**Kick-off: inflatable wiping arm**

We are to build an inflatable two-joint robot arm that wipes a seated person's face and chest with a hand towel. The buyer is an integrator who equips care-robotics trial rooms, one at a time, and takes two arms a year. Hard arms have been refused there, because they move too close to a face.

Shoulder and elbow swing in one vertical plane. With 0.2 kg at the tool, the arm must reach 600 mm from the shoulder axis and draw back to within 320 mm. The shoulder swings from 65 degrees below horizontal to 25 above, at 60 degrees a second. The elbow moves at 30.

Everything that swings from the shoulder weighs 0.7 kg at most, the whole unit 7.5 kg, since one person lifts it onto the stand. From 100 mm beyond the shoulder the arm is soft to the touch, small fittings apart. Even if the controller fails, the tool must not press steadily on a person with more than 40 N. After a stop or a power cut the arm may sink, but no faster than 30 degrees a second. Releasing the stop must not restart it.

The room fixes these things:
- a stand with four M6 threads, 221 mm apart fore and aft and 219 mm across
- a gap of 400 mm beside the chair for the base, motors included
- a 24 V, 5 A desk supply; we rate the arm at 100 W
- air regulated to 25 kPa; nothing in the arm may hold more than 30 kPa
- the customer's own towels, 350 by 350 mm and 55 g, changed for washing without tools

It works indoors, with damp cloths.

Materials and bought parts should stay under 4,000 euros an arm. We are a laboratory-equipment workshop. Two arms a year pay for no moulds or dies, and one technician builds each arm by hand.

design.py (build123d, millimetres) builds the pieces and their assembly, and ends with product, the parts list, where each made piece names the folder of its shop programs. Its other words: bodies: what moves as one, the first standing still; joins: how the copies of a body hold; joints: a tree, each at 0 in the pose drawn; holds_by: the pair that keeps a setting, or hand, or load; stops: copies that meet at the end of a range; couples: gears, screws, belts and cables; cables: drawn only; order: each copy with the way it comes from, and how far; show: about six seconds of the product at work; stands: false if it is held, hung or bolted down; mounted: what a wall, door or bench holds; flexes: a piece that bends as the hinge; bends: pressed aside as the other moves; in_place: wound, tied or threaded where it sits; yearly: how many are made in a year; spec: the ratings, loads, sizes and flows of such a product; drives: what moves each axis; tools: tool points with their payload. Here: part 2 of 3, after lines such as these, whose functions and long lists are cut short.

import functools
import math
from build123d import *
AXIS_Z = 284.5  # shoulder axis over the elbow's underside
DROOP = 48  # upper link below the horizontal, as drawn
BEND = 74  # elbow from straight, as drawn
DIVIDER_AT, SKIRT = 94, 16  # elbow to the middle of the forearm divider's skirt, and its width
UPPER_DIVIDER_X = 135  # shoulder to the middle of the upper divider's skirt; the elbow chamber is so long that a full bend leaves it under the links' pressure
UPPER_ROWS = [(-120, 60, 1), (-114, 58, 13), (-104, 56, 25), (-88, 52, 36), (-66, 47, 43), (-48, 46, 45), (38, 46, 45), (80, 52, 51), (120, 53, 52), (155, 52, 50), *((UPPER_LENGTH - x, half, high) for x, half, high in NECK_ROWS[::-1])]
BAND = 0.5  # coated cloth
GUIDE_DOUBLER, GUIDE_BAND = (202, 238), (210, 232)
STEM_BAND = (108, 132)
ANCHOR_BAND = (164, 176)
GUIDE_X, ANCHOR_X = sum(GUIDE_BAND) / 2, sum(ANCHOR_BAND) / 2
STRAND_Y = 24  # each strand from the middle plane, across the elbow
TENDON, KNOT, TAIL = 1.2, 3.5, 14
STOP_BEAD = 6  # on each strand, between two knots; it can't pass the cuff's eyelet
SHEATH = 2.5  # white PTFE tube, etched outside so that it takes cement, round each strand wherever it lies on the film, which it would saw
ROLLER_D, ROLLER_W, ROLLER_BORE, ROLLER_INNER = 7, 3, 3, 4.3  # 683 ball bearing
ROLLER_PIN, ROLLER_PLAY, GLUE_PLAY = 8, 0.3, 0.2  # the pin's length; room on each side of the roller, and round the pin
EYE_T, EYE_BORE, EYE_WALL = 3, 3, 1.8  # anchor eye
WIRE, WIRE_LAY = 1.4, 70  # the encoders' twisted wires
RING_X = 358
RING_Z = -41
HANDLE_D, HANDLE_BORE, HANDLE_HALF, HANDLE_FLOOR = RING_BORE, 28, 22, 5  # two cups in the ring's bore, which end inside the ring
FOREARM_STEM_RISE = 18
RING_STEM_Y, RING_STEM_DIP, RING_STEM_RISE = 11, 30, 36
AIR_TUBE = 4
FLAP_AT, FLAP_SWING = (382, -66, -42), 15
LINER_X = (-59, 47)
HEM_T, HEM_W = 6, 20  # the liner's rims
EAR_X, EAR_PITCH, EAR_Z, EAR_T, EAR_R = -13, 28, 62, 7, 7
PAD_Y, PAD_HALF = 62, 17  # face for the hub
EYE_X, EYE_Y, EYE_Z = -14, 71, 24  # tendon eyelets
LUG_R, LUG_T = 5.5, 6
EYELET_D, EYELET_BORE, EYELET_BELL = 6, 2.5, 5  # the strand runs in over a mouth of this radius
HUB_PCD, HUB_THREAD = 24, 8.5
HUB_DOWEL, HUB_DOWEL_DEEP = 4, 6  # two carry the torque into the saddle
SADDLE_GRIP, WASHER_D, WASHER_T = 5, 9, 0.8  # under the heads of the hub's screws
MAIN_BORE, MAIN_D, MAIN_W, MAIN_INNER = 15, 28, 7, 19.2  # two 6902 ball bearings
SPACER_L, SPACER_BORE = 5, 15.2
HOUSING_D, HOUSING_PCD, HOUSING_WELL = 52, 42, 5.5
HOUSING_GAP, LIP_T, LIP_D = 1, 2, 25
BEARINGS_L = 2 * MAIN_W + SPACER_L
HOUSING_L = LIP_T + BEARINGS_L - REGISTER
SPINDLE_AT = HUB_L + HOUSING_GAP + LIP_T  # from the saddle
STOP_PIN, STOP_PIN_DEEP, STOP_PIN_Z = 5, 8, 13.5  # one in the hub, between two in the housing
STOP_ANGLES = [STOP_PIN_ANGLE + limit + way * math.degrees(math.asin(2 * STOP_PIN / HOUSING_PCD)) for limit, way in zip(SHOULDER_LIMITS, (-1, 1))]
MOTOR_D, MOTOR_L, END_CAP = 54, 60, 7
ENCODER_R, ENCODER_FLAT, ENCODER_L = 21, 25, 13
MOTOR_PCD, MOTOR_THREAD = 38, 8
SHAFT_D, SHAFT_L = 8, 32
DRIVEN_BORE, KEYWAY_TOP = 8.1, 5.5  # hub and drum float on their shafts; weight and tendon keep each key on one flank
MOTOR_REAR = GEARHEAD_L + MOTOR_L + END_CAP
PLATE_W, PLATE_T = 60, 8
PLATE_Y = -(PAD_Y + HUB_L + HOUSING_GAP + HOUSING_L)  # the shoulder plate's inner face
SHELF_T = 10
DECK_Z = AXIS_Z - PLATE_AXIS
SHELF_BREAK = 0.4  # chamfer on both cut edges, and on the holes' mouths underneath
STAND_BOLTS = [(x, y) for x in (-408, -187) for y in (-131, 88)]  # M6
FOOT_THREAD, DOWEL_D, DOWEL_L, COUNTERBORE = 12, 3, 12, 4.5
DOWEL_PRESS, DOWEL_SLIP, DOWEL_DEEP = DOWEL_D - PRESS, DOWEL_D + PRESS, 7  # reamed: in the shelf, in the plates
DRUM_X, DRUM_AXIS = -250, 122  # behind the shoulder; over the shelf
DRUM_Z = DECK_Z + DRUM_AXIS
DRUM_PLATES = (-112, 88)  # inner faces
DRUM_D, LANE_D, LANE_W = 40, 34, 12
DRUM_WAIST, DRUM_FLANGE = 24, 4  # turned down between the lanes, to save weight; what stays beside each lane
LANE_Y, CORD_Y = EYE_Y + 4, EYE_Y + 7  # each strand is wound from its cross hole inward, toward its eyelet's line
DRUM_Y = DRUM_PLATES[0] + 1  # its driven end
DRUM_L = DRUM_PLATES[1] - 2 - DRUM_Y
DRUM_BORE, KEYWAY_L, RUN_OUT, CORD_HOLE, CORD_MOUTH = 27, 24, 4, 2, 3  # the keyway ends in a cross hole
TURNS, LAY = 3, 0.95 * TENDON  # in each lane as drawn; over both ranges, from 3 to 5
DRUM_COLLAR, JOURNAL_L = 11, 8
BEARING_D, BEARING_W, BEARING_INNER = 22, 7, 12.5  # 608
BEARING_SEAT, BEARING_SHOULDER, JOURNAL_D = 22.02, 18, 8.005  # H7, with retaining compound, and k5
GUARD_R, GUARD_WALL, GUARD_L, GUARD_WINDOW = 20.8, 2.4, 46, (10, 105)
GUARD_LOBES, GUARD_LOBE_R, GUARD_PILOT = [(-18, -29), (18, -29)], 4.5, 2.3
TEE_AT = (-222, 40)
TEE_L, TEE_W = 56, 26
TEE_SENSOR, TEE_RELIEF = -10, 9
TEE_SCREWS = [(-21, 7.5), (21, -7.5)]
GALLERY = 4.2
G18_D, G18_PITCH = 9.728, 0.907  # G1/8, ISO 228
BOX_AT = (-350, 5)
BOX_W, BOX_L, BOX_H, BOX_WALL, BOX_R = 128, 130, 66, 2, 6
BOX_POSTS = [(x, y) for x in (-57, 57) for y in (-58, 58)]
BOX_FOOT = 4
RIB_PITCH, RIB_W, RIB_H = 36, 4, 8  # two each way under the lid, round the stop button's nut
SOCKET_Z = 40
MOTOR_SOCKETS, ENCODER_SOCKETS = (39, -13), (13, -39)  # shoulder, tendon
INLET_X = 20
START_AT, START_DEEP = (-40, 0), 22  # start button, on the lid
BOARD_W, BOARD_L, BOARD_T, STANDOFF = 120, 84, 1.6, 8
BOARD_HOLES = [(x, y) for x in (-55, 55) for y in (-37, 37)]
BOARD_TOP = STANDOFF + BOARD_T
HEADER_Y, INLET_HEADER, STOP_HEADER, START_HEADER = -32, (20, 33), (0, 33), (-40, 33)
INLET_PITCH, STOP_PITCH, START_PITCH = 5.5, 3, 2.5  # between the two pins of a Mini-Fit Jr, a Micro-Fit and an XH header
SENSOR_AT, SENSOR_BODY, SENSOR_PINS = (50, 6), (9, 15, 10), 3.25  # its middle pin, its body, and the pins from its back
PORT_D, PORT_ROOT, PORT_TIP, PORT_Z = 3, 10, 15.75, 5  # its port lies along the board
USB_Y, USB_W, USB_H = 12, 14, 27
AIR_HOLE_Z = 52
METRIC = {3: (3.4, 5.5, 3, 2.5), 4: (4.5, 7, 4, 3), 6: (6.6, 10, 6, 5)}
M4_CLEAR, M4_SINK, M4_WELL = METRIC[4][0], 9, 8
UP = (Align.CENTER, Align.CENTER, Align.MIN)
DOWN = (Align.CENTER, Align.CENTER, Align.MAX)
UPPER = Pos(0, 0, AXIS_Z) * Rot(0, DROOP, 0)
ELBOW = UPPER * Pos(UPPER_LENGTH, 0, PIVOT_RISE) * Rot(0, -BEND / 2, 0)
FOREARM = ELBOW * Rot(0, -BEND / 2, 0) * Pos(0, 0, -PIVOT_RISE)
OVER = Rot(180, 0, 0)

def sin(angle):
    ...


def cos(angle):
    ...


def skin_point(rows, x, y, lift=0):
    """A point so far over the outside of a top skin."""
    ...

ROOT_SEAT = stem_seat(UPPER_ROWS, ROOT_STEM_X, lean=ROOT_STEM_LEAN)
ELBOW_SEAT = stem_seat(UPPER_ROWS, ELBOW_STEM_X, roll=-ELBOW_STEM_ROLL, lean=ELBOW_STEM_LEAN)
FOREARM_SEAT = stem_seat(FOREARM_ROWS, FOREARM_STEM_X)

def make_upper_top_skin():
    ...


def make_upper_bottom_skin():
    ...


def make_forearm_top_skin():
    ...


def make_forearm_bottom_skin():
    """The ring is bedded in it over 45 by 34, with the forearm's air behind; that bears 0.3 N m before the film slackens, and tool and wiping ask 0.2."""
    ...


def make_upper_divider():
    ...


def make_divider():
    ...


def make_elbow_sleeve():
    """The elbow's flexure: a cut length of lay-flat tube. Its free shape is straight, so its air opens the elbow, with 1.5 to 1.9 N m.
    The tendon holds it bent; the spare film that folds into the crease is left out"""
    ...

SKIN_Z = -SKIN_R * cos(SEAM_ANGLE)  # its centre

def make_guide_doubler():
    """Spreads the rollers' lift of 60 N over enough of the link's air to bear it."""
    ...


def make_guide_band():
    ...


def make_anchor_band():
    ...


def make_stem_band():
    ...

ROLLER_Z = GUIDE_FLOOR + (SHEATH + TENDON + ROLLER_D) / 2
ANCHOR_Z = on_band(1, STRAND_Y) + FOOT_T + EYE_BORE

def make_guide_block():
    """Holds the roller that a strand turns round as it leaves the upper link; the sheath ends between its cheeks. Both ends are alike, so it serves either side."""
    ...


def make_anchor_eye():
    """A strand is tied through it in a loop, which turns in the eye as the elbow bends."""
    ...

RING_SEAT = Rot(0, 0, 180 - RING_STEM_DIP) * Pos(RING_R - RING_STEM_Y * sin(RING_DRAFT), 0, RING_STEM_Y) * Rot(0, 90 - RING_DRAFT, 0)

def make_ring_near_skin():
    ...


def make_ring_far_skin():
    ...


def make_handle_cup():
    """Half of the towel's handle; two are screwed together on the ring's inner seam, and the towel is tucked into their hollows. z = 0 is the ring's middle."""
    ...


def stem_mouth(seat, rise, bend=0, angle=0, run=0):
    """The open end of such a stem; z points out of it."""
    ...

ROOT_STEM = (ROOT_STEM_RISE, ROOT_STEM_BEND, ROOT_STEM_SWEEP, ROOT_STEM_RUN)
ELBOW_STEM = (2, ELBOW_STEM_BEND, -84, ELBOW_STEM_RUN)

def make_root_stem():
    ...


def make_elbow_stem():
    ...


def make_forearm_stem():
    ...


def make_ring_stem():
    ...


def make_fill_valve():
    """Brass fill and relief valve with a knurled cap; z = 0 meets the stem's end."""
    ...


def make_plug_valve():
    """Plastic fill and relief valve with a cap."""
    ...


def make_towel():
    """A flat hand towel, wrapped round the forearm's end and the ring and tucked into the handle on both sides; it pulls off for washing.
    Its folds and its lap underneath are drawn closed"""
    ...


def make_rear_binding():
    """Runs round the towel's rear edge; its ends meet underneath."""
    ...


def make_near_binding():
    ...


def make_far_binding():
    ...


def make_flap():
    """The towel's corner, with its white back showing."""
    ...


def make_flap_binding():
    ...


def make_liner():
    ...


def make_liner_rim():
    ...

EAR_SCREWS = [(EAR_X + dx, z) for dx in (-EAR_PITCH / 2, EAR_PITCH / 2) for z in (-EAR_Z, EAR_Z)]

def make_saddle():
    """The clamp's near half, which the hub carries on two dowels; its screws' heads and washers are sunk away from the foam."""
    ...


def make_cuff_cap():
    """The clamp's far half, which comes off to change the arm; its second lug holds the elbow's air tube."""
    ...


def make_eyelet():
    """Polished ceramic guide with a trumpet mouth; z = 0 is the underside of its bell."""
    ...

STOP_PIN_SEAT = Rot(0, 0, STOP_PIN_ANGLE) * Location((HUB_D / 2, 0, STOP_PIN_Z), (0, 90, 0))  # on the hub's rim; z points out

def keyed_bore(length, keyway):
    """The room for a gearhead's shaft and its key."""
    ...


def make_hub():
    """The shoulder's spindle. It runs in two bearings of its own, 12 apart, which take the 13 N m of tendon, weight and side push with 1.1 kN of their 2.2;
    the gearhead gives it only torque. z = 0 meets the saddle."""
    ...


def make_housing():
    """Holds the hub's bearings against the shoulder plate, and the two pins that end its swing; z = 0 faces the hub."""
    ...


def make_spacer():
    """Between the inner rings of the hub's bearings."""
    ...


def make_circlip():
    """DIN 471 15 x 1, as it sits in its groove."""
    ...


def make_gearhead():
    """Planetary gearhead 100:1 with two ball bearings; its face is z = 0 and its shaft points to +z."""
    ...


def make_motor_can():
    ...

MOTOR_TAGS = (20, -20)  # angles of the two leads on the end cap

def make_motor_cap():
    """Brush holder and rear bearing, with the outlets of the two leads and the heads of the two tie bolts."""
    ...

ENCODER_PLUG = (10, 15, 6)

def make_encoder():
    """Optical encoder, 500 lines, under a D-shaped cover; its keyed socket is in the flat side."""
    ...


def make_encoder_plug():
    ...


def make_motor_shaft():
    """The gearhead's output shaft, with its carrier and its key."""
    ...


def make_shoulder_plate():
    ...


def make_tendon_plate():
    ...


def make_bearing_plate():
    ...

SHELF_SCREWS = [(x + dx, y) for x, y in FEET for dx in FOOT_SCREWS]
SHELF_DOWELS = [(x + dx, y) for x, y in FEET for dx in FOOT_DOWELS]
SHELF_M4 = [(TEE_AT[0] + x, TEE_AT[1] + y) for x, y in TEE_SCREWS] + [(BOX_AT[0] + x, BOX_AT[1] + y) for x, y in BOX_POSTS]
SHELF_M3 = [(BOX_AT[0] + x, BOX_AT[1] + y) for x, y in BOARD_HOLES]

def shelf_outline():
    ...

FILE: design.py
def make_shelf():
    """z = 0 is its top."""
    with BuildPart() as shelf:
        extrude(shelf_outline(), amount=SHELF_T, dir=(0, 0, -1))
        chamfer(shelf.faces().sort_by(Axis.Z)[-1].edges(), SHELF_BREAK)
        for places, size in ((STAND_BOLTS, METRIC[6][0]), (SHELF_DOWELS, DOWEL_PRESS), (SHELF_M4, 4), (SHELF_M3, 3)):
            with Locations(*places):
                Hole(size / 2)
        with Locations(*(Location((x, y, -SHELF_T), (180, 0, 0)) for x, y in SHELF_SCREWS)):
            CounterBoreHole(M4_CLEAR / 2, M4_WELL / 2, COUNTERBORE)
        chamfer(shelf.faces().sort_by(Axis.Z)[0].edges(), SHELF_BREAK)
    return shelf.part


LANES, CORD_HOLES = ([way * y - DRUM_Y for way in (-1, 1)] for y in (LANE_Y, CORD_Y))  # along the drum


def make_drum():
    """Winds both strands; each is knotted behind the cross hole of its lane, and their lengths are matched at the anchor's knots.
    The bearing at its far end locates it; on the gearhead's shaft it can slide, and tilt by a quarter of a degree."""
    with BuildPart() as drum:
        Cylinder(DRUM_D / 2, DRUM_L, align=UP)
        Cylinder(DRUM_COLLAR / 2, DRUM_L + 2, align=UP)
        Cylinder(JOURNAL_D / 2, DRUM_L + 2 + JOURNAL_L, align=UP)
        Cylinder(DRIVEN_BORE / 2, DRUM_BORE, align=UP, mode=Mode.SUBTRACT)
        rims = drum.edges().filter_by(GeomType.CIRCLE)
        chamfer(rims.group_by(Axis.Z)[0] + rims.group_by(Axis.Z)[-1] + rims.group_by(Edge.radius)[-1].sort_by(Axis.Z)[-1:], 0.5)
        with BuildSketch(*(Plane.XY.offset(z) for z in LANES)):
            Circle(DRUM_D)
            Circle(LANE_D / 2, mode=Mode.SUBTRACT)
        extrude(amount=LANE_W / 2, both=True, mode=Mode.SUBTRACT)
        with BuildSketch(Plane.XY.offset(LANES[0] + LANE_W / 2 + DRUM_FLANGE)):
            Circle(DRUM_D)
            Circle(DRUM_WAIST / 2, mode=Mode.SUBTRACT)
        extrude(amount=LANES[1] - LANES[0] - LANE_W - 2 * DRUM_FLANGE, mode=Mode.SUBTRACT)
        with Locations(*(Location((0, way * LANE_D / 2, z), (-90 * way, 0, 0)) for z in CORD_HOLES for way in (-1, 1))):
            CounterSinkHole(CORD_HOLE / 2, CORD_MOUTH / 2, LANE_D / 2, counter_sink_angle=90)
        add(keyed_bore(DRUM_BORE, KEYWAY_L), mode=Mode.SUBTRACT)
        with Locations(Location((DRUM_D / 2, 0, KEYWAY_L), (0, 90, 0))):
            Hole(RUN_OUT / 2, DRUM_D / 2)
    return drum.part


def make_winding():
    """The turns of cord that lie in a lane."""
    with BuildPart() as winding:
        with BuildSketch(Plane.XZ):
            with Locations(*((LANE_D / 2 + TENDON / 2, LAY * k) for k in range(TURNS))):
                Circle(TENDON / 2)
        revolve(axis=Axis.Z)
    return winding.part


def make_guard():
    """One stands on each plate, over a lane, and lies closer to the drum than the cord is thick."""
    with BuildPart() as guard:
        with BuildSketch():
            Circle(GUARD_R + GUARD_WALL)
            for lobe in GUARD_LOBES:
                SlotCenterPoint((lobe[0] / 2, lobe[1] / 2), lobe, GUARD_WALL + 0.8)
            with Locations(*GUARD_LOBES):
                Circle(GUARD_LOBE_R)
            Circle(GUARD_R, mode=Mode.SUBTRACT)
            Polygon((0, 0), *((DRUM_D * cos(a), DRUM_D * sin(a)) for a in GUARD_WINDOW), align=None, mode=Mode.SUBTRACT)
        extrude(amount=GUARD_L)
        with Locations(*((x, y, z) for x, y in GUARD_LOBES for z in (0, GUARD_L))):
            Cylinder(GUARD_PILOT / 2, 2 * FOOT_THREAD, mode=Mode.SUBTRACT)
    return guard.part


def inner_ring(bore, outside, wide):
    with BuildPart() as ring:
        Cylinder(outside / 2, wide, align=UP)
        Hole(bore / 2)
    return ring.part


def outer_ring(inner, outside, wide):
    with BuildPart() as ring:
        Cylinder(outside / 2, wide, align=UP)
        chamfer(ring.edges().filter_by(GeomType.CIRCLE), 0.3)
        Hole(inner / 2 + 0.05)
    return ring.part


TEE_PORTS = [Pos(TEE_SENSOR, 0, TEE_W), Pos(TEE_RELIEF, 0, TEE_W), Location((TEE_L / 2, 0, TEE_W / 2), (0, 90, 0))]  # M5: sensor, relief valve, elbow
TEE_INLET = Location((TEE_SENSOR, -TEE_W / 2, TEE_W / 2), (90, 0, 0))  # G1/8: fill valve
PORT_THREAD, INLET_THREAD = 6, 8.5


def make_tee_block():
    with BuildPart() as block:
        Box(TEE_L, TEE_W, TEE_W, align=UP)
        with Locations(*TEE_PORTS[:2]):
            CounterBoreHole(GALLERY / 2, 2.5, PORT_THREAD, TEE_W / 2)
        with Locations(TEE_PORTS[2]):
            CounterBoreHole(GALLERY / 2, 2.5, PORT_THREAD, TEE_L / 2 - TEE_SENSOR + GALLERY / 2)
        with Locations(TEE_INLET):
            CounterBoreHole(4.4, G18_D / 2, INLET_THREAD, TEE_W / 2)
        with Locations(*TEE_SCREWS):
            Hole(M4_CLEAR / 2)
    return block.part


FITTING_H = 16.7


def push_in(thread, length, flats):
    """Straight push-in fitting for 4 mm tube, with its release collar; z = 0 is its seat."""
    with BuildPart() as fitting:
        Cylinder(4.9, 14.5, align=UP)
        chamfer(fitting.edges().group_by(Axis.Z)[-1], 0.6)
        with BuildSketch():
            RegularPolygon(flats / 2, 6, major_radius=False)
        extrude(amount=4)
        Cylinder(thread / 2, length, align=DOWN)
        Cylinder(3, FITTING_H, align=UP)
        with Locations((0, 0, FITTING_H)):
            Cylinder(4, 1.1, align=DOWN)
            CounterBoreHole(1.25, AIR_TUBE / 2 + 0.1, 15)
    return fitting.part


def make_tube_fitting():
    return push_in(5, 4, 10)


def make_fill_fitting():
    return push_in(G18_D, 6, 13)


def make_relief_valve():
    with BuildPart() as valve:
        Cylinder(4.5, 20, align=UP)
        chamfer(valve.edges().group_by(Axis.Z)[-1], 1)
        with BuildSketch():
            RegularPolygon(5, 6, major_radius=False)
        extrude(amount=5)
        Cylinder(2.5, 4, align=DOWN)
        Cylinder(1.25, 8, mode=Mode.SUBTRACT)
        with Locations((0, 0, 14)):
            Cylinder(1, 10, rotation=(90, 0, 0), mode=Mode.SUBTRACT)  # vents, behind the seat
    return valve.part


VALVE_L, VALVE_MALE, VALVE_FEMALE, VALVE_AF, VALVE_BORE, VALVE_BALL, VALVE_STEM, VALVE_NECK, VALVE_H = 39, 7, 7.5, 17, 6, 8.4, 5, 15.5, 25


def make_valve_body():
    """Mini ball valve G1/8; the pipe runs along x."""
    shoulder = VALVE_MALE - VALVE_L / 2
    with BuildPart() as body:
        with BuildSketch(Plane.YZ.offset(shoulder)):
            Circle(VALVE_AF / 2 - 0.5)
        extrude(amount=VALVE_L - VALVE_MALE)
        with BuildSketch(Plane.YZ.offset(shoulder), Plane.YZ.offset(VALVE_L / 2 - 5)):
            RegularPolygon(VALVE_AF / 2, 6, major_radius=False)
        extrude(amount=5)
        with BuildSketch(Plane.YZ.offset(shoulder)):
            Circle(G18_D / 2)
        extrude(amount=-VALVE_MALE)
        Cylinder(VALVE_STEM, VALVE_NECK, align=UP)
        with Locations(Plane.YZ.offset(VALVE_L / 2)):
            CounterBoreHole(VALVE_BORE / 2, G18_D / 2, VALVE_FEMALE)
        Sphere(VALVE_BALL / 2 + 0.15, mode=Mode.SUBTRACT)
        Cylinder(VALVE_STEM / 2 + 0.1, VALVE_H, align=UP, mode=Mode.SUBTRACT)
    return body.part


def make_valve_handle():
    with BuildPart() as handle:
        Sphere(VALVE_BALL / 2)
        Cylinder(VALVE_STEM / 2, VALVE_H, align=UP)
        Cylinder(VALVE_BORE / 2, VALVE_L, rotation=(0, 90, 0), mode=Mode.SUBTRACT)
        with BuildSketch(Plane.XY.offset(VALVE_H)):
            Circle(VALVE_STEM)
            SlotOverall(22, 5.5)
        extrude(amount=VALVE_NECK + 0.3 - VALVE_H)
        fillet(handle.faces().sort_by(Axis.Z)[-1].edges(), 0.8)
    return handle.part


FRONT_WALL = [Location((x, BOX_WALL - BOX_L / 2, SOCKET_Z), (90, 0, 0)) for x in (*MOTOR_SOCKETS, *ENCODER_SOCKETS)]
INLET = Location((INLET_X, BOX_L / 2, SOCKET_Z), (-90, 0, 0))
AIR_HOLE = Location((BOX_W / 2, SENSOR_AT[1], AIR_HOLE_Z), (0, 90, 0))


def make_box():
    """Cover over the board, open below; it carries the sockets and both buttons, and its ribs take a blow on the stop to the walls."""
    with BuildPart() as box:
        with BuildSketch():
            RectangleRounded(BOX_W, BOX_L, BOX_R)
        extrude(amount=BOX_H)
        chamfer(box.edges().group_by(Axis.Z)[-1], 0.6)
        with BuildSketch():
            RectangleRounded(BOX_W - 2 * BOX_WALL, BOX_L - 2 * BOX_WALL, BOX_R - BOX_WALL)
            with Locations(*BOX_POSTS):
                Rectangle(2 * BOX_R, 2 * BOX_R, mode=Mode.SUBTRACT)
        extrude(amount=BOX_H - BOX_WALL, mode=Mode.SUBTRACT)
        with BuildSketch(Plane.XY.offset(BOX_H - BOX_WALL)):
            with GridLocations(RIB_PITCH, 0, 2, 1):
                Rectangle(RIB_W, BOX_L - BOX_WALL)
            with GridLocations(0, RIB_PITCH, 1, 2):
                Rectangle(BOX_W - BOX_WALL, RIB_W)
        extrude(amount=-RIB_H)
        with Locations(*((x, y, BOX_H) for x, y in BOX_POSTS)):
            CounterBoreHole(M4_CLEAR / 2, M4_WELL / 2, BOX_H - BOX_FOOT)
        for places, size in ((FRONT_WALL, 16.4), ([Pos(0, 0, BOX_H)], 16.4), ([INLET, Pos(*START_AT, BOX_H)], 12.4), ([AIR_HOLE], 8)):
            with Locations(*places):
                Cylinder(size / 2, 3 * BOX_WALL, mode=Mode.SUBTRACT)
        with Locations((-BOX_W / 2, USB_Y, 0)):
            Box(3 * BOX_WALL, USB_W, USB_H, align=UP, mode=Mode.SUBTRACT)  # for the controller's USB plug
        with Locations((-BOX_W / 2, -24, BOX_H / 2), (BOX_W / 2, -24, BOX_H / 2)):
            with GridLocations(0, 7, 1, 6):
                Box(3 * BOX_WALL, 3, 40, mode=Mode.SUBTRACT)  # vents beside the bridges
    return box.part


def make_board():
    with BuildPart() as board:
        Box(BOARD_W, BOARD_L, BOARD_T, align=UP)
        with Locations(*BOARD_HOLES):
            Hole(1.6)
    return board.part


def make_sensor():
    """Gauge pressure sensor; the 4 mm tube is pushed onto its port, which points to -x. The origin is its middle pin, on the board."""
    with BuildPart() as sensor:
        with Locations((SENSOR_PINS, 0, 0)):
            Box(*SENSOR_BODY, align=(Align.MAX, Align.CENTER, Align.MIN))
        fillet(sensor.edges().filter_by(Axis.Z), 1)
        with Locations(Location((0, 0, PORT_Z), (0, -90, 0))):
            Cone(PORT_Z - 0.5, PORT_D / 2, PORT_ROOT, align=UP)
            Cylinder(PORT_D / 2, PORT_TIP, align=UP)
            with Locations((0, 0, PORT_TIP)):
                Cylinder(0.7, PORT_ROOT, align=DOWN, mode=Mode.SUBTRACT)
    return sensor.part


def make_standoff():
    with BuildPart() as standoff:
        with BuildSketch():
            RegularPolygon(2.75, 6, major_radius=False)
        extrude(amount=STANDOFF)
        Cylinder(1.5, 6, align=DOWN)
        with Locations((0, 0, STANDOFF)):
            Hole(1.5, 6)
    return standoff.part


GX_THREAD, GX_FRONT, GX_BACK, GX_BORE, GX_PINS, GX_CUP, GX_PLUG, GX_CABLE = 16, 11.5, 7.5, 13.2, 7.6, 4.5, 40, 7  # GX16
GX_WAYS = (2, 3, 4, 5)  # shoulder motor, tendon motor, and their encoders: no plug fits another's socket


def socket(pins):
    """GX16 panel socket; z = 0 is the panel's back."""
    with BuildPart() as shell:
        with Locations((0, 0, -GX_BACK)):
            Cylinder(GX_THREAD / 2, GX_BACK + GX_FRONT, align=UP)
        Cylinder(9.5, 2.5, align=DOWN)
        with Locations((0, 0, 1)):
            Cylinder(GX_BORE / 2, GX_FRONT, align=UP, mode=Mode.SUBTRACT)
            with Locations((0, GX_BORE / 2, 0)):
                Box(2.2, 1.2, GX_FRONT, align=UP, mode=Mode.SUBTRACT)  # keyway
        with Locations((0, 0, -GX_BACK - GX_CUP)):
            with PolarLocations(GX_PINS / 2, pins):
                Cylinder(0.5, GX_CUP + GX_BACK + GX_FRONT - 2, align=UP)
    return shell.part


def plug(pins):
    """GX16 cable plug with its screwed ring and cable clamp, in the socket's frame."""
    with BuildPart() as body:
        with BuildSketch(Plane.XZ):
            Polygon((0, 1), (6.45, 1), (6.45, GX_FRONT), (GX_THREAD / 2, GX_FRONT), (GX_THREAD / 2, 4.5), (9.5, 4.5), (9.5, 15), (8.5, 15), (8.5, 29), (5.5, 32), (5.5, GX_PLUG), (GX_CABLE / 2, GX_PLUG), (GX_CABLE / 2, 28), (0, 28), align=None)
        revolve(axis=Axis.Z)
        with Locations((0, 6.4, 1)):
            Box(1.8, 1, GX_FRONT - 1, align=UP)  # key
        with Locations((-7, 0, GX_PLUG - 3.5), (7, 0, GX_PLUG - 3.5)):
            Box(4, 5, 5)
        with PolarLocations(GX_PINS / 2, pins):
            Cylinder(0.55, GX_FRONT, align=UP, mode=Mode.SUBTRACT)
    return body.part


def nut(thread, flats, height):
    with BuildPart() as body:
        with BuildSketch():
            RegularPolygon(flats / 2, 6, major_radius=False)
            Circle(thread / 2, mode=Mode.SUBTRACT)
        extrude(amount=height)
    return body.part


def make_socket_nut():
    return nut(GX_THREAD, 18, 2)


def make_inlet():
    """DC socket 5.5 x 2.5; z = 0 is the panel's front."""
    with BuildPart() as inlet:
        Cylinder(6, 14, align=DOWN)
        Cylinder(6.9, 2, align=UP)
        with BuildSketch(Plane.XY.offset(2)):
            Circle(3.15)
            Circle(1.22, mode=Mode.SUBTRACT)
        extrude(amount=-10, mode=Mode.SUBTRACT)
        with Locations((-2, 0, -14), (2, 0, -14)):
            Box(0.4, 2.2, 4.5, align=DOWN)
    return inlet.part


def make_inlet_nut():
    return nut(12, 14, 4.3)


STOP_RISE, STOP_DEEP, STOP_TRAVEL = 27, 28, 4


def make_stop_body():
    """Stop button, 16 mm, with its contact block; z = 0 is the panel's front."""
    with BuildPart() as body:
        Cylinder(10, 5, align=UP)
        fillet(body.edges().group_by(Axis.Z)[-1], 1.2)
        Cylinder(8, 9.5, align=DOWN)
        Box(11, 10, STOP_DEEP, align=DOWN)
        with Locations((-4, 0, -STOP_DEEP), (4, 0, -STOP_DEEP)):
            Box(0.5, 2.8, 6, align=DOWN)
        with Locations((0, 0, 5)):
            Hole(6.7, 5)
    return body.part


def make_stop_head():
    with BuildPart() as head:
        with Locations((0, 0, STOP_RISE)):
            Cylinder(15, 14, align=DOWN)
        fillet(head.edges().group_by(Axis.Z)[-1], 7)
        with Locations((0, 0, STOP_TRAVEL)):
            Cylinder(6.6, STOP_RISE - 2 * STOP_TRAVEL, align=UP)
    return head.part


def make_stop_nut():
    return nut(16, 19, 4)


def make_start_button():
    """Push button, 12 mm, with a flush cap; z = 0 is the panel's front."""
    with BuildPart() as button:
        Cylinder(7, 2, align=UP)
        Cylinder(6, 12, align=DOWN)
        Cylinder(5, START_DEEP, align=DOWN)
        with Locations((-2, 0, -START_DEEP), (2, 0, -START_DEEP)):
            Box(0.5, 2, 5, align=DOWN)
    return button.part


def make_grommet():
    with BuildPart() as grommet:
        with Locations((0, 0, 0.9), (0, 0, -BOX_WALL - 0.9)):
            Cylinder(6, 1.8)
        fillet(grommet.edges().filter_by(GeomType.CIRCLE), 0.7)
        Cylinder(4, BOX_WALL, align=DOWN)
        Hole(2.5)
    return grommet.part


def cap_screw(d, length):
    """ISO 4762."""
    _, head, high, key = METRIC[d]
    with BuildPart() as screw:
        Cylinder(head / 2, high, align=UP)
        Cylinder(d / 2, length, align=DOWN)
        chamfer(screw.edges().group_by(Axis.Z)[-1] + screw.edges().group_by(Axis.Z)[0], 0.1 * d)
        with BuildSketch(Plane.XY.offset(high)):
            RegularPolygon(key / 2, 6, major_radius=False)
        extrude(amount=-0.55 * high, mode=Mode.SUBTRACT)
    return screw.part


def make_washer():
    """ISO 7089 M4."""
    with BuildPart() as washer:
        Cylinder(WASHER_D / 2, WASHER_T, align=UP)
        Hole(2.15)
    return washer.part


def make_motor_screw():
    """ISO 10642 M4 x 14."""
    with BuildPart() as screw:
        Cone(2, 4.48, 2.48, align=DOWN)
        Cylinder(2, 14, align=DOWN)
        with BuildSketch():
            RegularPolygon(1.25, 6, major_radius=False)
        extrude(amount=-1.8, mode=Mode.SUBTRACT)
    return screw.part


def make_guard_screw():
    """Pan-head tapping screw 2.9 x 16."""
    with BuildPart() as screw:
        Cylinder(2.75, 2.4, align=UP)
        fillet(screw.edges().group_by(Axis.Z)[-1], 1)
        Cylinder(1.45, 16, align=DOWN)
        chamfer(screw.edges().group_by(Axis.Z)[0], 1.1)
        with Locations((0, 0, 2.4)):
            Box(3, 0.7, 2.4, mode=Mode.SUBTRACT)
            Box(0.7, 3, 2.4, mode=Mode.SUBTRACT)
    return screw.part


def make_lock_nut():
    """ISO 10511 M4."""
    with BuildPart() as body:
        add(nut(4, 7, 3.2))
        with Locations((0, 0, 3.2)):
            Cone(3.3, 2.8, 1.8, align=UP)
        Hole(2)
    return body.part


def pin(d, length):
    """ISO 2338."""
    with BuildPart() as dowel:
        Cylinder(d / 2, length, align=UP)
        chamfer(dowel.edges().filter_by(GeomType.CIRCLE), 0.1 * d)
    return dowel.part


# Places
WORLD = Location()
TO_FAR, TO_NEAR = Rot(-90, 0, 0), Rot(90, 0, 0)  # a piece's z along +y or -y
DECK = Pos(0, 0, DECK_Z)
MOTORS = [Pos(0, PLATE_Y - PLATE_T, AXIS_Z) * TO_FAR, Pos(DRUM_X, DRUM_PLATES[0] - PLATE_T, DRUM_Z) * TO_FAR]
ENCODER_PLUGS = [motor * Pos(-ENCODER_FLAT, 0, -MOTOR_REAR - ENCODER_L / 2) for motor in MOTORS]
HUB = UPPER * Pos(0, -PAD_Y, 0) * TO_NEAR
HOUSING = Pos(0, PLATE_Y + HOUSING_L, AXIS_Z) * TO_NEAR
MAIN_BEARINGS = [HOUSING * Pos(0, 0, LIP_T + z) for z in (0, MAIN_W + SPACER_L)]
STOP_PINS = [HUB * STOP_PIN_SEAT * Pos(0, 0, -STOP_PIN_DEEP), *(HOUSING * Rot(0, 0, angle) * Pos(HOUSING_PCD / 2, 0, -STOP_PIN_DEEP) for angle in STOP_ANGLES)]
SADDLE_SCREWS = [HUB * Rot(0, 0, a) * Pos(HUB_PCD / 2, 0, -SADDLE_GRIP) for a in range(45, 360, 90)]
DRUM = Pos(DRUM_X, DRUM_Y, DRUM_Z) * TO_FAR
BEARING = Pos(DRUM_X, DRUM_PLATES[1], DRUM_Z) * TO_FAR
RING = FOREARM * Pos(RING_X, 0, RING_Z)
FLAP = FOREARM * Pos(*FLAP_AT) * Rot(0, 90 + FLAP_SWING, 0) * TO_FAR
ROOT_VALVE = UPPER * stem_mouth(ROOT_SEAT, *ROOT_STEM)
FOREARM_VALVE = FOREARM * stem_mouth(FOREARM_SEAT, BAND + FOREARM_STEM_RISE)
RING_VALVE = RING * TO_FAR * stem_mouth(RING_SEAT, RING_STEM_RISE)
ELBOW_PORT = UPPER * OVER * stem_mouth(ELBOW_SEAT, *ELBOW_STEM)
SIDES = (Rot(0, 0, 180), WORLD)  # near, far
GUIDES = [UPPER * Pos(GUIDE_X, 0, 0) * turn for turn in SIDES]
ROLLERS = [guide * Pos(0, STRAND_Y, ROLLER_Z) * TO_FAR for guide in GUIDES]
ANCHORS = [FOREARM * Pos(ANCHOR_X, 0, 0) * turn for turn in SIDES]
TEE = DECK * Pos(*TEE_AT)
VALVE = TEE * Pos(TEE_SENSOR, VALVE_MALE - (TEE_W + VALVE_L) / 2, TEE_W / 2) * Rot(0, 0, -90)
BOX = DECK * Pos(*BOX_AT)
STOP = BOX * Pos(0, 0, BOX_H)
START = BOX * Pos(*START_AT, BOX_H)
SENSOR = BOX * Pos(*SENSOR_AT, BOARD_TOP)


def point(frame, *at):
    return [round(v, 3) for v in (frame * Pos(*at)).position]


def way(frame, *along):
    return [round(v, 5) for v in ((frame * Pos(*along)).position - frame.position).normalized()]


def via(body, frame, at, along):
    return [body, point(frame, *at), way(frame, *along)]


def tendon(side):
    """A strand with its sheath, its knot and its stop bead: from the drum, through the cuff's eyelet, along the upper link and under the roller, across the elbow and through the anchor eye."""
    on = lambda body, frame, *places: [[body, point(frame, *at)] for at in places]
    y, turn = side * STRAND_Y, (ROLLER_D + TENDON) / 2
    cross_hole, lane = (Pos(DRUM_X, side * at, DRUM_Z) for at in (CORD_Y, CORD_Y - LAY * TURNS))
    top, low, mouth = (LANE_D + TENDON) / 2, ROLLER_Z - turn, EYE_X - LUG_T / 2 - EYELET_BELL
    sheathed = on("upper link", UPPER, (EYE_X + LUG_T / 2, side * EYE_Y, EYE_Z), (EYE_X + LUG_T + SHEATH, side * EYE_Y, EYE_Z), (LINER_X[1], side * 57, 28), *(skin_point(UPPER_ROWS, x, side * across, SHEATH / 2 + 0.3) for x, across in ((110, 43), (140, 37), (175, 29))),
                  (GUIDE_DOUBLER[0], y, low), (GUIDE_BAND[0], y, low), (GUIDE_X - turn, y, low))
    strand = [*on("drum", cross_hole, (0, 0, 0)), *on("base", cross_hole, (0, 0, top - TENDON)), *on("base", lane, (TENDON, 0, top), (GUARD_R, 0, top)),
              *on("upper link", UPPER, (mouth, side * EYE_Y, EYE_Z + EYELET_BORE / 2), (mouth + EYELET_BELL, side * EYE_Y, EYE_Z)), *sheathed,
              *on("upper link", UPPER, *((GUIDE_X + turn * sin(a), y, ROLLER_Z - turn * cos(a)) for a in (0, BEND / 3, 2 * BEND / 3))), *on("forearm", FOREARM, (ANCHOR_X - 2 * KNOT, y, ANCHOR_Z + KNOT))]
    loop = on("forearm", FOREARM * Pos(ANCHOR_X, y, ANCHOR_Z), (-2 * KNOT, 0, KNOT), (-EYE_T, EYE_T, 1), (0, EYE_T / 2, 0), (0, -EYE_T / 2, 0), (-EYE_T, -EYE_T, 1), (-2 * KNOT, 0, KNOT), (-KNOT, 0, TAIL / 2), (KNOT, 0, TAIL))
    knot = on("forearm", FOREARM * Pos(ANCHOR_X, y, ANCHOR_Z), *((-k * KNOT, 0, k * KNOT / 2) for k in (1.6, 2.5)))
    bead = on("upper link", UPPER, *((mouth - 1 - k * cos(DROOP), side * EYE_Y, EYE_Z - k * sin(DROOP)) for k in (0, STOP_BEAD)))  # as it stands with the elbow open; it runs with the strand
    return [{"d": d, "finish": finish, "through": through} for d, finish, through in ((TENDON, CORD, strand), (SHEATH, WHITE, sheathed), (TENDON, CORD, loop), (KNOT, CORD, knot), (STOP_BEAD, WHITE, bead))]


def twisted(stops, colours):
    """Wires laid round each other along a way on the base."""
    line = Edge.make_spline([Vector(at) for _, at, _ in stops], [Vector(along) for _, _, along in stops])
    count = round(6 * line.length / WIRE_LAY)
    frames = [line.location_at(k / count, frame_method=FrameMethod.CORRECTED) * Rot(0, 0, 60 * k) for k in range(count + 1)]
    return [{"d": WIRE, "finish": colour, "through": [["base", point(frame * Rot(0, 0, 360 * n / len(colours)), 0.75 * WIRE, 0, 0)] for frame in frames]} for n, colour in enumerate(colours)]


def harness(k):
    """The leads of the shoulder motor (0) or the tendon motor (1), from their outlets to the plugs on the box."""
    hang = Pos(MOTORS[k].position)
    outlets = [MOTORS[k] * Rot(0, 0, a) * Location((MOTOR_D / 2 + 2, 0, END_CAP / 2 - MOTOR_REAR), (0, 90, 0)) for a in MOTOR_TAGS]
    power, signal = (BOX * FRONT_WALL[k + n] for n in (0, 2))
    into = lambda place, out: via("base", place, (0, 0, GX_PLUG + out), (0, 0, -1))
    sheath, down = [((-10, -66, -128), (-0.5, 0, -1)), ((10, -118, -70), (-0.5, 0, -1))][k]
    grey = [[((-80, -66, -250), (-1, 0, -0.9)), ((-200, -80, -250), (-1, -0.2, 0.6)), ((-300, -90, -110), (-0.3, 0.3, 1))], [((-60, -130, -110), (-1, 0, 0))]][k]
    loop = [[((-43, -124, -60), (0.1, 0, -1)), ((9, -126, -146), (0.4, 0, -1)), ((-12, -128, -180), (-1, 0, -0.1)), ((-62, -128, -160), (-1, 0, 0.5)), ((-260, -110, -150), (-1, 0.1, 0.3))], [((-70, -120, -25), (-1, 0, -0.8))]][k]
    leads = [{"d": 2.2, "finish": colour, "through": [via("base", outlet, (0, 0, 0), (0, 0, 1)), via("base", hang, (40 + 4 * n, -108, -30), (-0.1, 0.2, -1)), via("base", hang * Pos(0, 3 * n - 1.5, 0), sheath, down)]} for n, (outlet, colour) in enumerate(zip(outlets, ("black plastic", "red plastic")))]
    return [*leads,
            {"d": 6.5, "finish": "#8d8590 plastic", "through": [via("base", hang, sheath, down), *(via("base", hang, *p) for p in grey), into(power, 45), into(power, -11)]},
            {"d": 6.5, "finish": "black rubber", "through": [into(signal, 10), into(signal, -11)]},  # sleeve, on which the plug's clamp grips
            *twisted([via("base", ENCODER_PLUGS[k], (-ENCODER_PLUG[0] / 2, 0, 0), (-1, 0, 0)), *(via("base", hang, *p) for p in loop), into(signal, 45), into(signal, -11)], ("red plastic", "black plastic", "yellow plastic", "white plastic"))]


def to_header(start, header, d, colour, inward=0):
    """A lead in the box, from a solder tag to its plug on the board, with a loop that lets the box be lifted to unplug it."""
    loop = [((0, 54), (inward, 0)), ((20, 41), (0, -1)), ((10, 30), (-inward, -0.2))] if inward else [((-20, 30), (1, 1)), ((-11, 54), (1, 0))]
    stops = [*loop, ((0, BOARD_TOP + 8), (0, -1)), ((0, BOARD_TOP), (0, -1))]
    return {"d": d, "finish": colour, "through": [start, *(via("base", BOX, (header[0], header[1] + (inward or 1) * y, z), (0, *along)) for (y, z), along in stops)]}


def inner_leads():
    pair = ((-2, "red plastic"), (2, "black plastic"))
    cups = lambda k, r, n=0: via("base", BOX * FRONT_WALL[k] * Rot(0, 0, 360 * n / GX_WAYS[k]), (r, 0, -GX_BACK - GX_CUP), (0, 0, -1))
    return [*(to_header(cups(k, GX_PINS / 2, dx < 0), (x + dx, HEADER_Y), 2, colour, 1) for k, x in enumerate(MOTOR_SOCKETS) for dx, colour in pair),
            *(to_header(cups(2 + k, 0), (x, HEADER_Y), 3, "#c9a08a plastic", 1) for k, x in enumerate(ENCODER_SOCKETS)),
            *(to_header(via("base", BOX * INLET, (dx, 0, -18.5), (0, 0, -1)), (INLET_HEADER[0] + math.copysign(INLET_PITCH / 2, dx), INLET_HEADER[1]), 2, colour, -1) for dx, colour in pair),
            *(to_header(via("base", STOP, (2 * dx, 0, -STOP_DEEP - 6), (0, 1, -1)), (STOP_HEADER[0] + math.copysign(STOP_PITCH / 2, dx), STOP_HEADER[1]), 2, "red plastic") for dx, _ in pair),
            *(to_header(via("base", START, (dx, 0, -START_DEEP - 5), (0, 1, -1)), (START_HEADER[0] + math.copysign(START_PITCH / 2, dx), START_HEADER[1]), WIRE, "white plastic") for dx, _ in pair)]


def air_lines():
    under = lambda x, y: skin_point(UPPER_ROWS, x, -y, AIR_TUBE / 2 + 1)
    loop = (AIR_HOLE_Z - BOARD_TOP - PORT_Z) / 2
    elbow = [via("upper link", ELBOW_PORT, (0, 0, -6), (0, 0, 1)), via("upper link", ELBOW_PORT, (0, 0, 4), (0, 0, 1)), via("upper link", UPPER * OVER, under(200, 43), (-1, -0.1, 0.05)), via("upper link", UPPER * OVER, under(120, 49), (-1, -0.08, 0)), via("upper link", UPPER, (LINER_X[1], 61, -EYE_Z), (-1, 0.18, 0)), via("upper link", UPPER, (EYE_X, EYE_Y, -EYE_Z), (-1, 0, 0)),
             via("base", DECK, (-105, 82, 62), (-0.5, -0.1, -1)), via("base", TEE * TEE_PORTS[2], (0, 0, FITTING_H + 8), (0, 0, -1)), via("base", TEE * TEE_PORTS[2], (0, 0, FITTING_H - 15), (0, 0, -1))]
    sensor = [via("base", TEE * TEE_PORTS[0], (0, 0, FITTING_H - 15), (0, 0, 1)), via("base", TEE * TEE_PORTS[0], (0, 0, FITTING_H), (0, 0, 1)), via("base", TEE, (TEE_SENSOR - 22, -10, 64), (-1, -0.5, 0)), via("base", BOX * AIR_HOLE, (0, 0, 3), (0, 0, -1)), via("base", BOX * AIR_HOLE, (0, 0, SENSOR_AT[0] - PORT_TIP - BOX_W / 2), (0, 0, -1)),
              via("base", SENSOR, (-PORT_TIP - loop, 0, PORT_Z + loop), (0, 0, -1)), via("base", SENSOR, (-PORT_TIP, 0, PORT_Z), (1, 0, 0)), via("base", SENSOR, (-PORT_ROOT, 0, PORT_Z), (1, 0, 0))]
    return [{"d": AIR_TUBE, "finish": "clear", "through": line} for line in (elbow, sensor)]


if __name__ == "__main__":
    gearhead, can, cap, encoder, encoder_plug, shaft = make_gearhead(), make_motor_can(), make_motor_cap(), make_encoder(), make_encoder_plug(), make_motor_shaft()
    motor_screw, guard_screw, dowel, lock_nut, standoff, socket_nut = make_motor_screw(), make_guard_screw(), pin(DOWEL_D, DOWEL_L), make_lock_nut(), make_standoff(), make_socket_nut()
    m3x6, m4x12, m4x16, m4x20, m4x35, m6x25 = (cap_screw(*size) for size in ((3, 6), (4, 12), (4, 16), (4, 20), (4, 35), (6, 25)))
    liner, rim, eyelet, plug_valve, winding, fitting, guard = make_liner(), make_liner_rim(), make_eyelet(), make_plug_valve(), make_winding(), make_tube_fitting(), make_guard()
    handle_cup, guide_block, anchor_eye, washer = make_handle_cup(), make_guide_block(), make_anchor_eye(), make_washer()
    hub_dowel, stop_pin, roller_pin = pin(HUB_DOWEL, 2 * HUB_DOWEL_DEEP), pin(STOP_PIN, 2 * STOP_PIN_DEEP), pin(ROLLER_BORE, ROLLER_PIN)
    main_inner, main_outer = inner_ring(MAIN_BORE, MAIN_INNER, MAIN_W), outer_ring(MAIN_INNER, MAIN_D, MAIN_W)
    roller_inner, roller_outer = inner_ring(ROLLER_BORE, ROLLER_INNER, ROLLER_W), outer_ring(ROLLER_INNER, ROLLER_D, ROLLER_W)
    assembly = Compound(children=[
        DECK * make_shelf(),  # Shelf-1
        *[DECK * Pos(x, y, 0) * m6x25 for x, y in STAND_BOLTS],  # Stand bolt
        *[DECK * Pos(x, y, -DOWEL_L / 2) * dowel for x, y in SHELF_DOWELS],  # Dowel
        *[DECK * Pos(x, y, COUNTERBORE - SHELF_T) * OVER * m4x16 for x, y in SHELF_SCREWS],  # Foot screw
        DECK * Pos(0, PLATE_Y, 0) * TO_NEAR * make_shoulder_plate(),  # Shoulder plate-1
        DECK * Pos(DRUM_X, DRUM_PLATES[0], 0) * TO_NEAR * make_tendon_plate(),  # Tendon plate-1
        DECK * Pos(DRUM_X, DRUM_PLATES[1], 0) * Rot(0, 0, 180) * TO_NEAR * make_bearing_plate(),  # Bearing plate-1
        *[place * gearhead for place in MOTORS],  # Gearhead
        *[place * can for place in MOTORS],  # Motor can
        *[place * cap for place in MOTORS],  # Motor end cap
        *[place * encoder for place in MOTORS],  # Encoder
        *[place * encoder_plug for place in ENCODER_PLUGS],  # Encoder plug
        UPPER * Pos(0, PLATE_Y - PLATE_T, 0) * TO_FAR * shaft,  # Motor shaft-1
        MOTORS[1] * shaft,  # Motor shaft-2
        *[place * Rot(0, 0, a) * Pos(MOTOR_PCD / 2, 0, PLATE_T) * motor_screw for place in MOTORS for a in range(45, 360, 90)],  # Motor screw
        HUB * make_hub(),  # Hub-1
        *[HUB * Pos(x, 0, -HUB_DOWEL_DEEP) * hub_dowel for x in (-HUB_PCD / 2, HUB_PCD / 2)],  # Hub dowel
        *[place * stop_pin for place in STOP_PINS],  # Stop pin
        HOUSING * make_housing(),  # Bearing housing-1

        *[HOUSING * Rot(0, 0, a) * Pos(HOUSING_PCD / 2, 0, HOUSING_WELL) * OVER * m4x20 for a in range(0, 360, 90)],  # Housing screw
        *[place * main_inner for place in MAIN_BEARINGS],  # Hub bearing inner ring
        *[place * main_outer for place in MAIN_BEARINGS],  # Hub bearing outer ring
        HUB * Pos(0, 0, SPINDLE_AT + MAIN_W) * make_spacer(),  # Bearing spacer-1
        HUB * Pos(0, 0, SPINDLE_AT + BEARINGS_L) * make_circlip(),  # Hub circlip-1
        *[place * washer for place in SADDLE_SCREWS],  # Saddle washer
        *[place * OVER * m4x12 for place in SADDLE_SCREWS],  # Saddle screw
        UPPER * make_saddle(),  # Saddle-1
        UPPER * make_cuff_cap(),  # Cuff cap-1
        *[UPPER * Pos(x, -EAR_T, z) * TO_NEAR * m4x20 for x, z in EAR_SCREWS],  # Cuff screw
        *[UPPER * Pos(x, EAR_T, z) * TO_FAR * lock_nut for x, z in EAR_SCREWS],  # Cuff nut
        *[UPPER * Pos(EYE_X - LUG_T / 2, y, EYE_Z) * Rot(0, -90, 0) * eyelet for y in (-EYE_Y, EYE_Y)],  # Eyelet
        *[UPPER * Pos(LINER_X[0], 0, 0) * turn * liner for turn in (WORLD, OVER)],  # Cuff liner
        *[UPPER * Pos(x, 0, 0) * rim for x in (LINER_X[0], LINER_X[1] - HEM_W)],  # Cuff rim
        UPPER * make_upper_top_skin(),  # Upper top skin-1
        UPPER * OVER * make_upper_bottom_skin(),  # Upper bottom skin-1
        UPPER * Pos(UPPER_DIVIDER_X, 0, 0) * Rot(0, 90, 90) * make_upper_divider(),  # Upper divider-1
        FOREARM * Pos(DIVIDER_AT, 0, 0) * Rot(0, -90, 90) * make_divider(),  # Divider-1
        UPPER * Pos(GUIDE_DOUBLER[0], 0, SKIN_Z) * make_guide_doubler(),  # Guide doubler-1
        UPPER * Pos(GUIDE_BAND[0], 0, SKIN_Z) * make_guide_band(),  # Guide band-1
        *[place * guide_block for place in GUIDES],  # Guide block
        *[place * Pos(0, 0, -ROLLER_PIN / 2) * roller_pin for place in ROLLERS],  # Roller pin
        *[place * Pos(0, 0, -ROLLER_W / 2) * roller_inner for place in ROLLERS],  # Roller inner ring
        *[place * Pos(0, 0, -ROLLER_W / 2) * roller_outer for place in ROLLERS],  # Roller outer ring
        UPPER * make_root_stem(),  # Root stem-1
        ROOT_VALVE * make_fill_valve(),  # Root valve-1
        UPPER * OVER * make_elbow_stem(),  # Elbow stem-1
        ELBOW * make_elbow_sleeve(),  # Elbow sleeve-1
        FOREARM * make_forearm_top_skin(),  # Forearm top skin-1
        FOREARM * OVER * make_forearm_bottom_skin(),  # Forearm bottom skin-1
        FOREARM * Pos(STEM_BAND[0], 0, SKIN_Z) * make_stem_band(),  # Stem band-1
        FOREARM * Pos(ANCHOR_BAND[0], 0, SKIN_Z) * make_anchor_band(),  # Anchor band-1
        *[place * anchor_eye for place in ANCHORS],  # Anchor eye
        FOREARM * make_forearm_stem(),  # Forearm stem-1
        RING * TO_NEAR * make_ring_near_skin(),  # Ring near skin-1
        RING * TO_FAR * make_ring_far_skin(),  # Ring far skin-1
        RING * TO_FAR * make_ring_stem(),  # Ring stem-1
        *[place * plug_valve for place in (FOREARM_VALVE, RING_VALVE)],  # Plug valve
        *[RING * turn * handle_cup for turn in (TO_NEAR, TO_FAR)],  # Handle cup
        RING * TO_NEAR * Pos(0, 0, HANDLE_FLOOR) * m4x16,  # Handle screw-1
        RING * TO_FAR * Pos(0, 0, HANDLE_FLOOR) * lock_nut,  # Handle nut-1
        FOREARM * make_towel(),  # Towel-1
        FOREARM * make_rear_binding(),  # Rear binding-1
        FOREARM * make_near_binding(),  # Near binding-1
        FOREARM * make_far_binding(),  # Far binding-1
        FLAP * make_flap(),  # Towel corner-1
        FLAP * make_flap_binding(),  # Corner binding-1
        DRUM * make_drum(),  # Drum-1
        *[DRUM * Pos(0, 0, z + LAY * side) * turn * winding for z, side, turn in zip(CORD_HOLES, (1, -1), (WORLD, OVER))],  # Tendon winding
        BEARING * inner_ring(SHAFT_D, BEARING_INNER, BEARING_W),  # Bearing inner ring-1
        BEARING * outer_ring(BEARING_INNER, BEARING_D, BEARING_W),  # Bearing outer ring-1
        *[Pos(DRUM_X, y, DRUM_Z) * TO_NEAR * guard for y in (DRUM_PLATES[0] + GUARD_L, DRUM_PLATES[1])],  # Drum guard
        *[Pos(DRUM_X + x, y, DRUM_Z + z) * turn * guard_screw for y, turn in ((DRUM_PLATES[0] - PLATE_T, TO_NEAR), (DRUM_PLATES[1] + PLATE_T, TO_FAR)) for x, z in GUARD_LOBES],  # Guard screw
        TEE * make_tee_block(),  # Tee block-1
        *[TEE * Pos(x, y, TEE_W) * m4x35 for x, y in TEE_SCREWS],  # Tee screw
        *[TEE * port * fitting for port in TEE_PORTS[::2]],  # Tube fitting
        TEE * TEE_PORTS[1] * make_relief_valve(),  # Relief valve-1
        VALVE * make_valve_body(),  # Shut-off valve-1
        VALVE * Rot(0, 0, -90) * make_valve_handle(),  # Valve handle-1
        VALVE * Pos(VALVE_L / 2, 0, 0) * Rot(0, 90, 0) * make_fill_fitting(),  # Fill fitting-1
        *[BOX * Pos(x, y, 0) * standoff for x, y in BOARD_HOLES],  # Standoff
        BOX * Pos(0, 0, STANDOFF) * make_board(),  # Drive board-1
        *[BOX * Pos(x, y, BOARD_TOP) * m3x6 for x, y in BOARD_HOLES],  # Board screw
        SENSOR * make_sensor(),  # Pressure sensor-1
        BOX * make_box(),  # Drive box-1
        *[BOX * Pos(x, y, BOX_FOOT) * m4x12 for x, y in BOX_POSTS],  # Box screw
        BOX * FRONT_WALL[0] * socket(GX_WAYS[0]),  # Motor socket-1
        BOX * FRONT_WALL[1] * socket(GX_WAYS[1]),  # Tendon motor socket-1
        BOX * FRONT_WALL[2] * socket(GX_WAYS[2]),  # Encoder socket-1
        BOX * FRONT_WALL[3] * socket(GX_WAYS[3]),  # Tendon encoder socket-1
        *[BOX * place * Pos(0, 0, BOX_WALL) * socket_nut for place in FRONT_WALL],  # Socket nut
        BOX * FRONT_WALL[0] * plug(GX_WAYS[0]),  # Motor plug-1
        BOX * FRONT_WALL[1] * plug(GX_WAYS[1]),  # Tendon motor plug-1
        BOX * FRONT_WALL[2] * plug(GX_WAYS[2]),  # Signal plug-1
        BOX * FRONT_WALL[3] * plug(GX_WAYS[3]),  # Tendon signal plug-1
        BOX * INLET * make_inlet(),  # Supply socket-1
        BOX * INLET * Pos(0, 0, -BOX_WALL) * OVER * make_inlet_nut(),  # Supply socket nut-1
        BOX * AIR_HOLE * make_grommet(),  # Grommet-1
        STOP * make_stop_body(),  # Stop button-1
        STOP * make_stop_head(),  # Stop button head-1
        STOP * Pos(0, 0, -BOX_WALL) * OVER * make_stop_nut(),  # Stop button nut-1
        START * make_start_button(),  # Start button-1
        START * Pos(0, 0, -BOX_WALL) * OVER * make_inlet_nut(),  # Start button nut-1
    ])


def made(name, material, finish, **more):
    return {name: {"folder": name.lower().replace(" ", "_"), "material": material, "finish": finish, **more}}


def bought(name, sold_as, material, finish, grams, **more):
    return {name: {"bought": sold_as, "material": material, "finish": finish, "grams": grams, **more}}


def thread(male, d, pitch, start, end):
    return {"male": male, "d": d, "pitch": pitch, "from": list(start), "to": list(end)}


def axial(male, d, pitch, z0, z1):
    return thread(male, d, pitch, (0, 0, z0), (0, 0, z1))


def copies(name, *numbers):
    return [f"{name}-{n}" for n in numbers]


def put(names, frame=None, along=(0, 0, 1), travel=40):
    step = {"put": [names] if isinstance(names, str) else names}
    return {**step, "from": way(frame, *along), "travel": travel} if frame else step


def motor_steps(k, plate):
    n = k + 1
    return [put(plate), put([f"{part}-{n}" for part in ("Gearhead", "Motor can", "Motor end cap", "Encoder", "Motor shaft")], WORLD, (0, -1, 0), 50), put(copies("Motor screw", *range(4 * k + 1, 4 * k + 5)), WORLD, (0, 1, 0), 40)]


FILMS = ["Upper top skin", "Upper bottom skin", "Upper divider", "Divider", "Forearm top skin", "Forearm bottom skin", "Ring near skin", "Ring far skin"]
SOCKETS, PLUGS = ["Motor socket", "Tendon motor socket", "Encoder socket", "Tendon encoder socket"], ["Motor plug", "Tendon motor plug", "Signal plug", "Tendon signal plug"]
TOWEL = "hand towel 350 x 350, turquoise pile on a white back, bound edge"
SERVO = "DC servo gear motor 54 mm, 24 V 2 A, planetary gearbox 100:1, 60 rpm, 3.6 N m, keyed 8 mm shaft, ball bearings, optical encoder 500 lines"
STOP_BUTTON = "emergency stop button 16 mm, 30 mm head, twist release, 1 NC, 5 A"
BALL_VALVE = "mini ball valve G1/8, male to female, T handle, 15 bar"
WHITE, CORD, ALUMINIUM = "#ecebee plastic", "#b98a5a cord", "aluminium 6061-T6"
PIECES = [
    *(made(name, "PVC", WHITE, flexible=True) for name in FILMS),
    bought("Elbow sleeve", "lay-flat tubing, soft PVC, 110 flat, 0.4 wall, cut 140 long", "PVC", WHITE, 16, flexible=True),
    *(made(name, "fabric", WHITE, flexible=True) for name in ("Guide doubler", "Guide band", "Stem band", "Anchor band")),  # polyester, coated with polyurethane
    *(made(name, "PA12", WHITE) for name in ("Guide block", "Anchor eye")),
    *(made(name, ALUMINIUM, "aluminium") for name in ("Shelf", "Shoulder plate", "Tendon plate", "Bearing plate", "Hub", "Bearing housing", "Bearing spacer", "Drum", "Tee block")),
    *(made(name, "ABS", "#f5ecd2 plastic") for name in ("Saddle", "Cuff cap")),
    *(made(name, "ABS", "#55575c plastic") for name in ("Drum guard", "Drive box")),
    *(made(name, "foam", "#e6cf4a foam") for name in ("Cuff liner", "Cuff rim")),
    made("Handle cup", "acetal (POM)", "grey plastic"),
    bought("Towel", TOWEL, "fabric", "#6fd6cb fabric", 45),  # with its corner and bindings 55 g, at 450 g/m2
    bought("Towel corner", TOWEL, "fabric", "#eeeaee fabric", 4),
    made("Drive board", "FR4", "green"),
    *(bought(name, f"flanged soft PVC stem tube 6.5 x 4, {form}", "PVC", WHITE, 1.2, flexible=True) for name, form in (("Root stem", "45 long"), ("Elbow stem", "angled"), ("Forearm stem", "18 long"), ("Ring stem", "36 long"))),
    bought("Root valve", "inflation valve with relief set to 27.5 kPa, within 2, and cap, 4 mm barb, brass", "brass", "brass", 6),
    bought("Plug valve", "inflation valve with relief set to 27.5 kPa, within 2, and cap, 4 mm barb, plastic", "PVC", WHITE, 0.6),
    *(bought(name, TOWEL, "fabric", "#1c2428 fabric", grams) for name, grams in (("Rear binding", 2), ("Near binding", 1), ("Far binding", 1), ("Corner binding", 2))),
    bought("Hub circlip", "shaft circlip DIN 471 15 x 1, groove 14.3 x 1.1", "spring steel", "blackened spring steel", 0.7, flexible=True),
    bought("Eyelet", "ceramic trumpet eyelet 6 x 2.5 x 11, polished R5 mouth", "ceramic", "white", 2.5),
    bought("Tendon winding", "braided aramid cord 1.2 mm, 1.3 kN", "cord", CORD, 0.5, flexible=True),
    bought("Gearhead", SERVO, "steel", "steel", 480, threads=[thread(False, 4, 0.7, point(Rot(0, 0, a), MOTOR_PCD / 2, 0, 0), point(Rot(0, 0, a), MOTOR_PCD / 2, 0, -MOTOR_THREAD)) for a in range(45, 360, 90)]),
    bought("Motor can", SERVO, "steel", "zinc steel", 620),
    bought("Motor end cap", SERVO, "zinc", "#6b685e paint", 60),
    bought("Encoder", SERVO, "PC", "#c4bd8e plastic", 25),
    bought("Motor shaft", SERVO, "steel C45", "steel", 18),
    bought("Encoder plug", "keyed latching plug, 5 ways, 2.54 pitch", "PA6", "black plastic", 1),
    *(bought(name, size, "stainless steel", "steel", grams) for name, size, grams in (("Handle screw", "ISO4762 M4x16", 2.6), ("Handle nut", "ISO10511 M4", 1))),  # behind damp cloth
    # Screws in housing and gearheads go in with medium threadlocker, and the air ports' threads with sealant.
    # The saddle's screws pass through ABS: they go in dry, with 0.6 N m, and a polyamide patch (DIN 267-28) locks them.
    *({name: {"bought": size}} for name, size in (("Stand bolt", "ISO4762 M6x25"), ("Foot screw", "ISO4762 M4x16"), ("Housing screw", "ISO4762 M4x20"), ("Saddle screw", "ISO4762 M4x12"), ("Cuff screw", "ISO4762 M4x20"), ("Tee screw", "ISO4762 M4x35"), ("Box screw", "ISO4762 M4x12"), ("Board screw", "ISO4762 M3x6"), ("Motor screw", "ISO10642 M4x14"), ("Saddle washer", "ISO7089 M4"), ("Cuff nut", "ISO10511 M4"), ("Guard screw", "TAPPING 2.9x16"), ("Dowel", "ISO2338 3x12"), ("Hub dowel", "ISO2338 4x12"), ("Stop pin", "ISO2338 5x16"), ("Roller pin", "ISO2338 3x8"))),
    *({f"{name} {ring} ring": {"bought": f"BEARING {size}"}} for name, size in (("Bearing", 608), ("Hub bearing", 6902), ("Roller", 683)) for ring in ("inner", "outer")),
    bought("Tube fitting", "push-in pneumatic fitting M5, 4 mm tube, straight, 10 bar", "brass", "nickel", 7.7, threads=[axial(True, 5, 0.8, 0, -4)]),
    bought("Fill fitting", "push-in pneumatic fitting G1/8, 4 mm tube, straight, 10 bar", "brass", "nickel", 13, threads=[axial(True, G18_D, G18_PITCH, 0, -6)]),
    bought("Relief valve", "miniature air relief valve M5, set to 27.5 kPa, within 2", "brass", "brass", 10, threads=[axial(True, 5, 0.8, 0, -4)]),
    bought("Shut-off valve", BALL_VALVE, "brass", "nickel", 45, threads=[thread(male, G18_D, G18_PITCH, (end, 0, 0), (end + length, 0, 0)) for male, end, length in ((True, -VALVE_L / 2, VALVE_MALE), (False, VALVE_L / 2, -VALVE_FEMALE))]),
    bought("Valve handle", BALL_VALVE, "aluminium", "red", 6),
    bought("Standoff", "board pillar M3, 8 high, 6 stud, brass hexagon 5.5", "brass", "brass", 1.8, threads=[axial(True, 3, 0.5, 0, -6), axial(False, 3, 0.5, STANDOFF, STANDOFF - 6)]),
    bought("Pressure sensor", "ported gauge pressure sensor 40PC015G, 0 to 100 kPa, 5 V, amplified output", "PBT", "black plastic", 3),
    *(bought(name, f"GX aviation connector, 16 mm panel socket, {pins} pins, 125 V, {7 if pins < 4 else 5} A", "zinc alloy", "nickel", 11.5, threads=[axial(True, GX_THREAD, 1, 0, GX_FRONT)]) for name, pins in zip(SOCKETS, GX_WAYS)),
    *(bought(name, f"GX aviation plug GX16-{pins}, {pins} contacts, 7 mm cable, {7 if pins < 4 else 5} A", "zinc alloy", "nickel", 23, threads=[axial(False, GX_THREAD, 1, 4.5, GX_FRONT)]) for name, pins in zip(PLUGS, GX_WAYS)),
    bought("Socket nut", "panel nut M16 x 1", "brass", "nickel", 1.4, threads=[axial(False, GX_THREAD, 1, 0, 2)]),
    bought("Supply socket", "DC power jack 5.5 x 2.5 with M12 neck, two tags, 24 V 5 A", "PA6", "black plastic", 2.6, threads=[axial(True, 12, 1, -14, 0)]),
    bought("Supply socket nut", "panel nut M12 x 1", "brass", "nickel", 2, threads=[axial(False, 12, 1, 0, 4.3)]),
    bought("Grommet", "rubber grommet for an 8 mm hole, 8 x 5, 2 mm panel", "rubber", "black rubber", 0.5, flexible=True),
    bought("Stop button", STOP_BUTTON, "PA6", "black plastic", 10, threads=[axial(True, 16, 1, -9.5, 0)]),
    bought("Stop button head", STOP_BUTTON, "PA6", "red plastic", 6),
    bought("Stop button nut", "panel nut M16 x 1, plastic", "PA6", "grey plastic", 1.5, threads=[axial(False, 16, 1, 0, 4)]),
    bought("Start button", "push button 12 mm, flush green cap, momentary, 1 NO, 1 A", "PA6", "#3f9a5c plastic", 5, threads=[axial(True, 12, 1, -12, 0)]),
    bought("Start button nut", "panel nut M12 x 1", "brass", "nickel", 2, threads=[axial(False, 12, 1, 0, 4.3)]),
]
PIECES = {name: entry for piece in PIECES for name, entry in piece.items()}
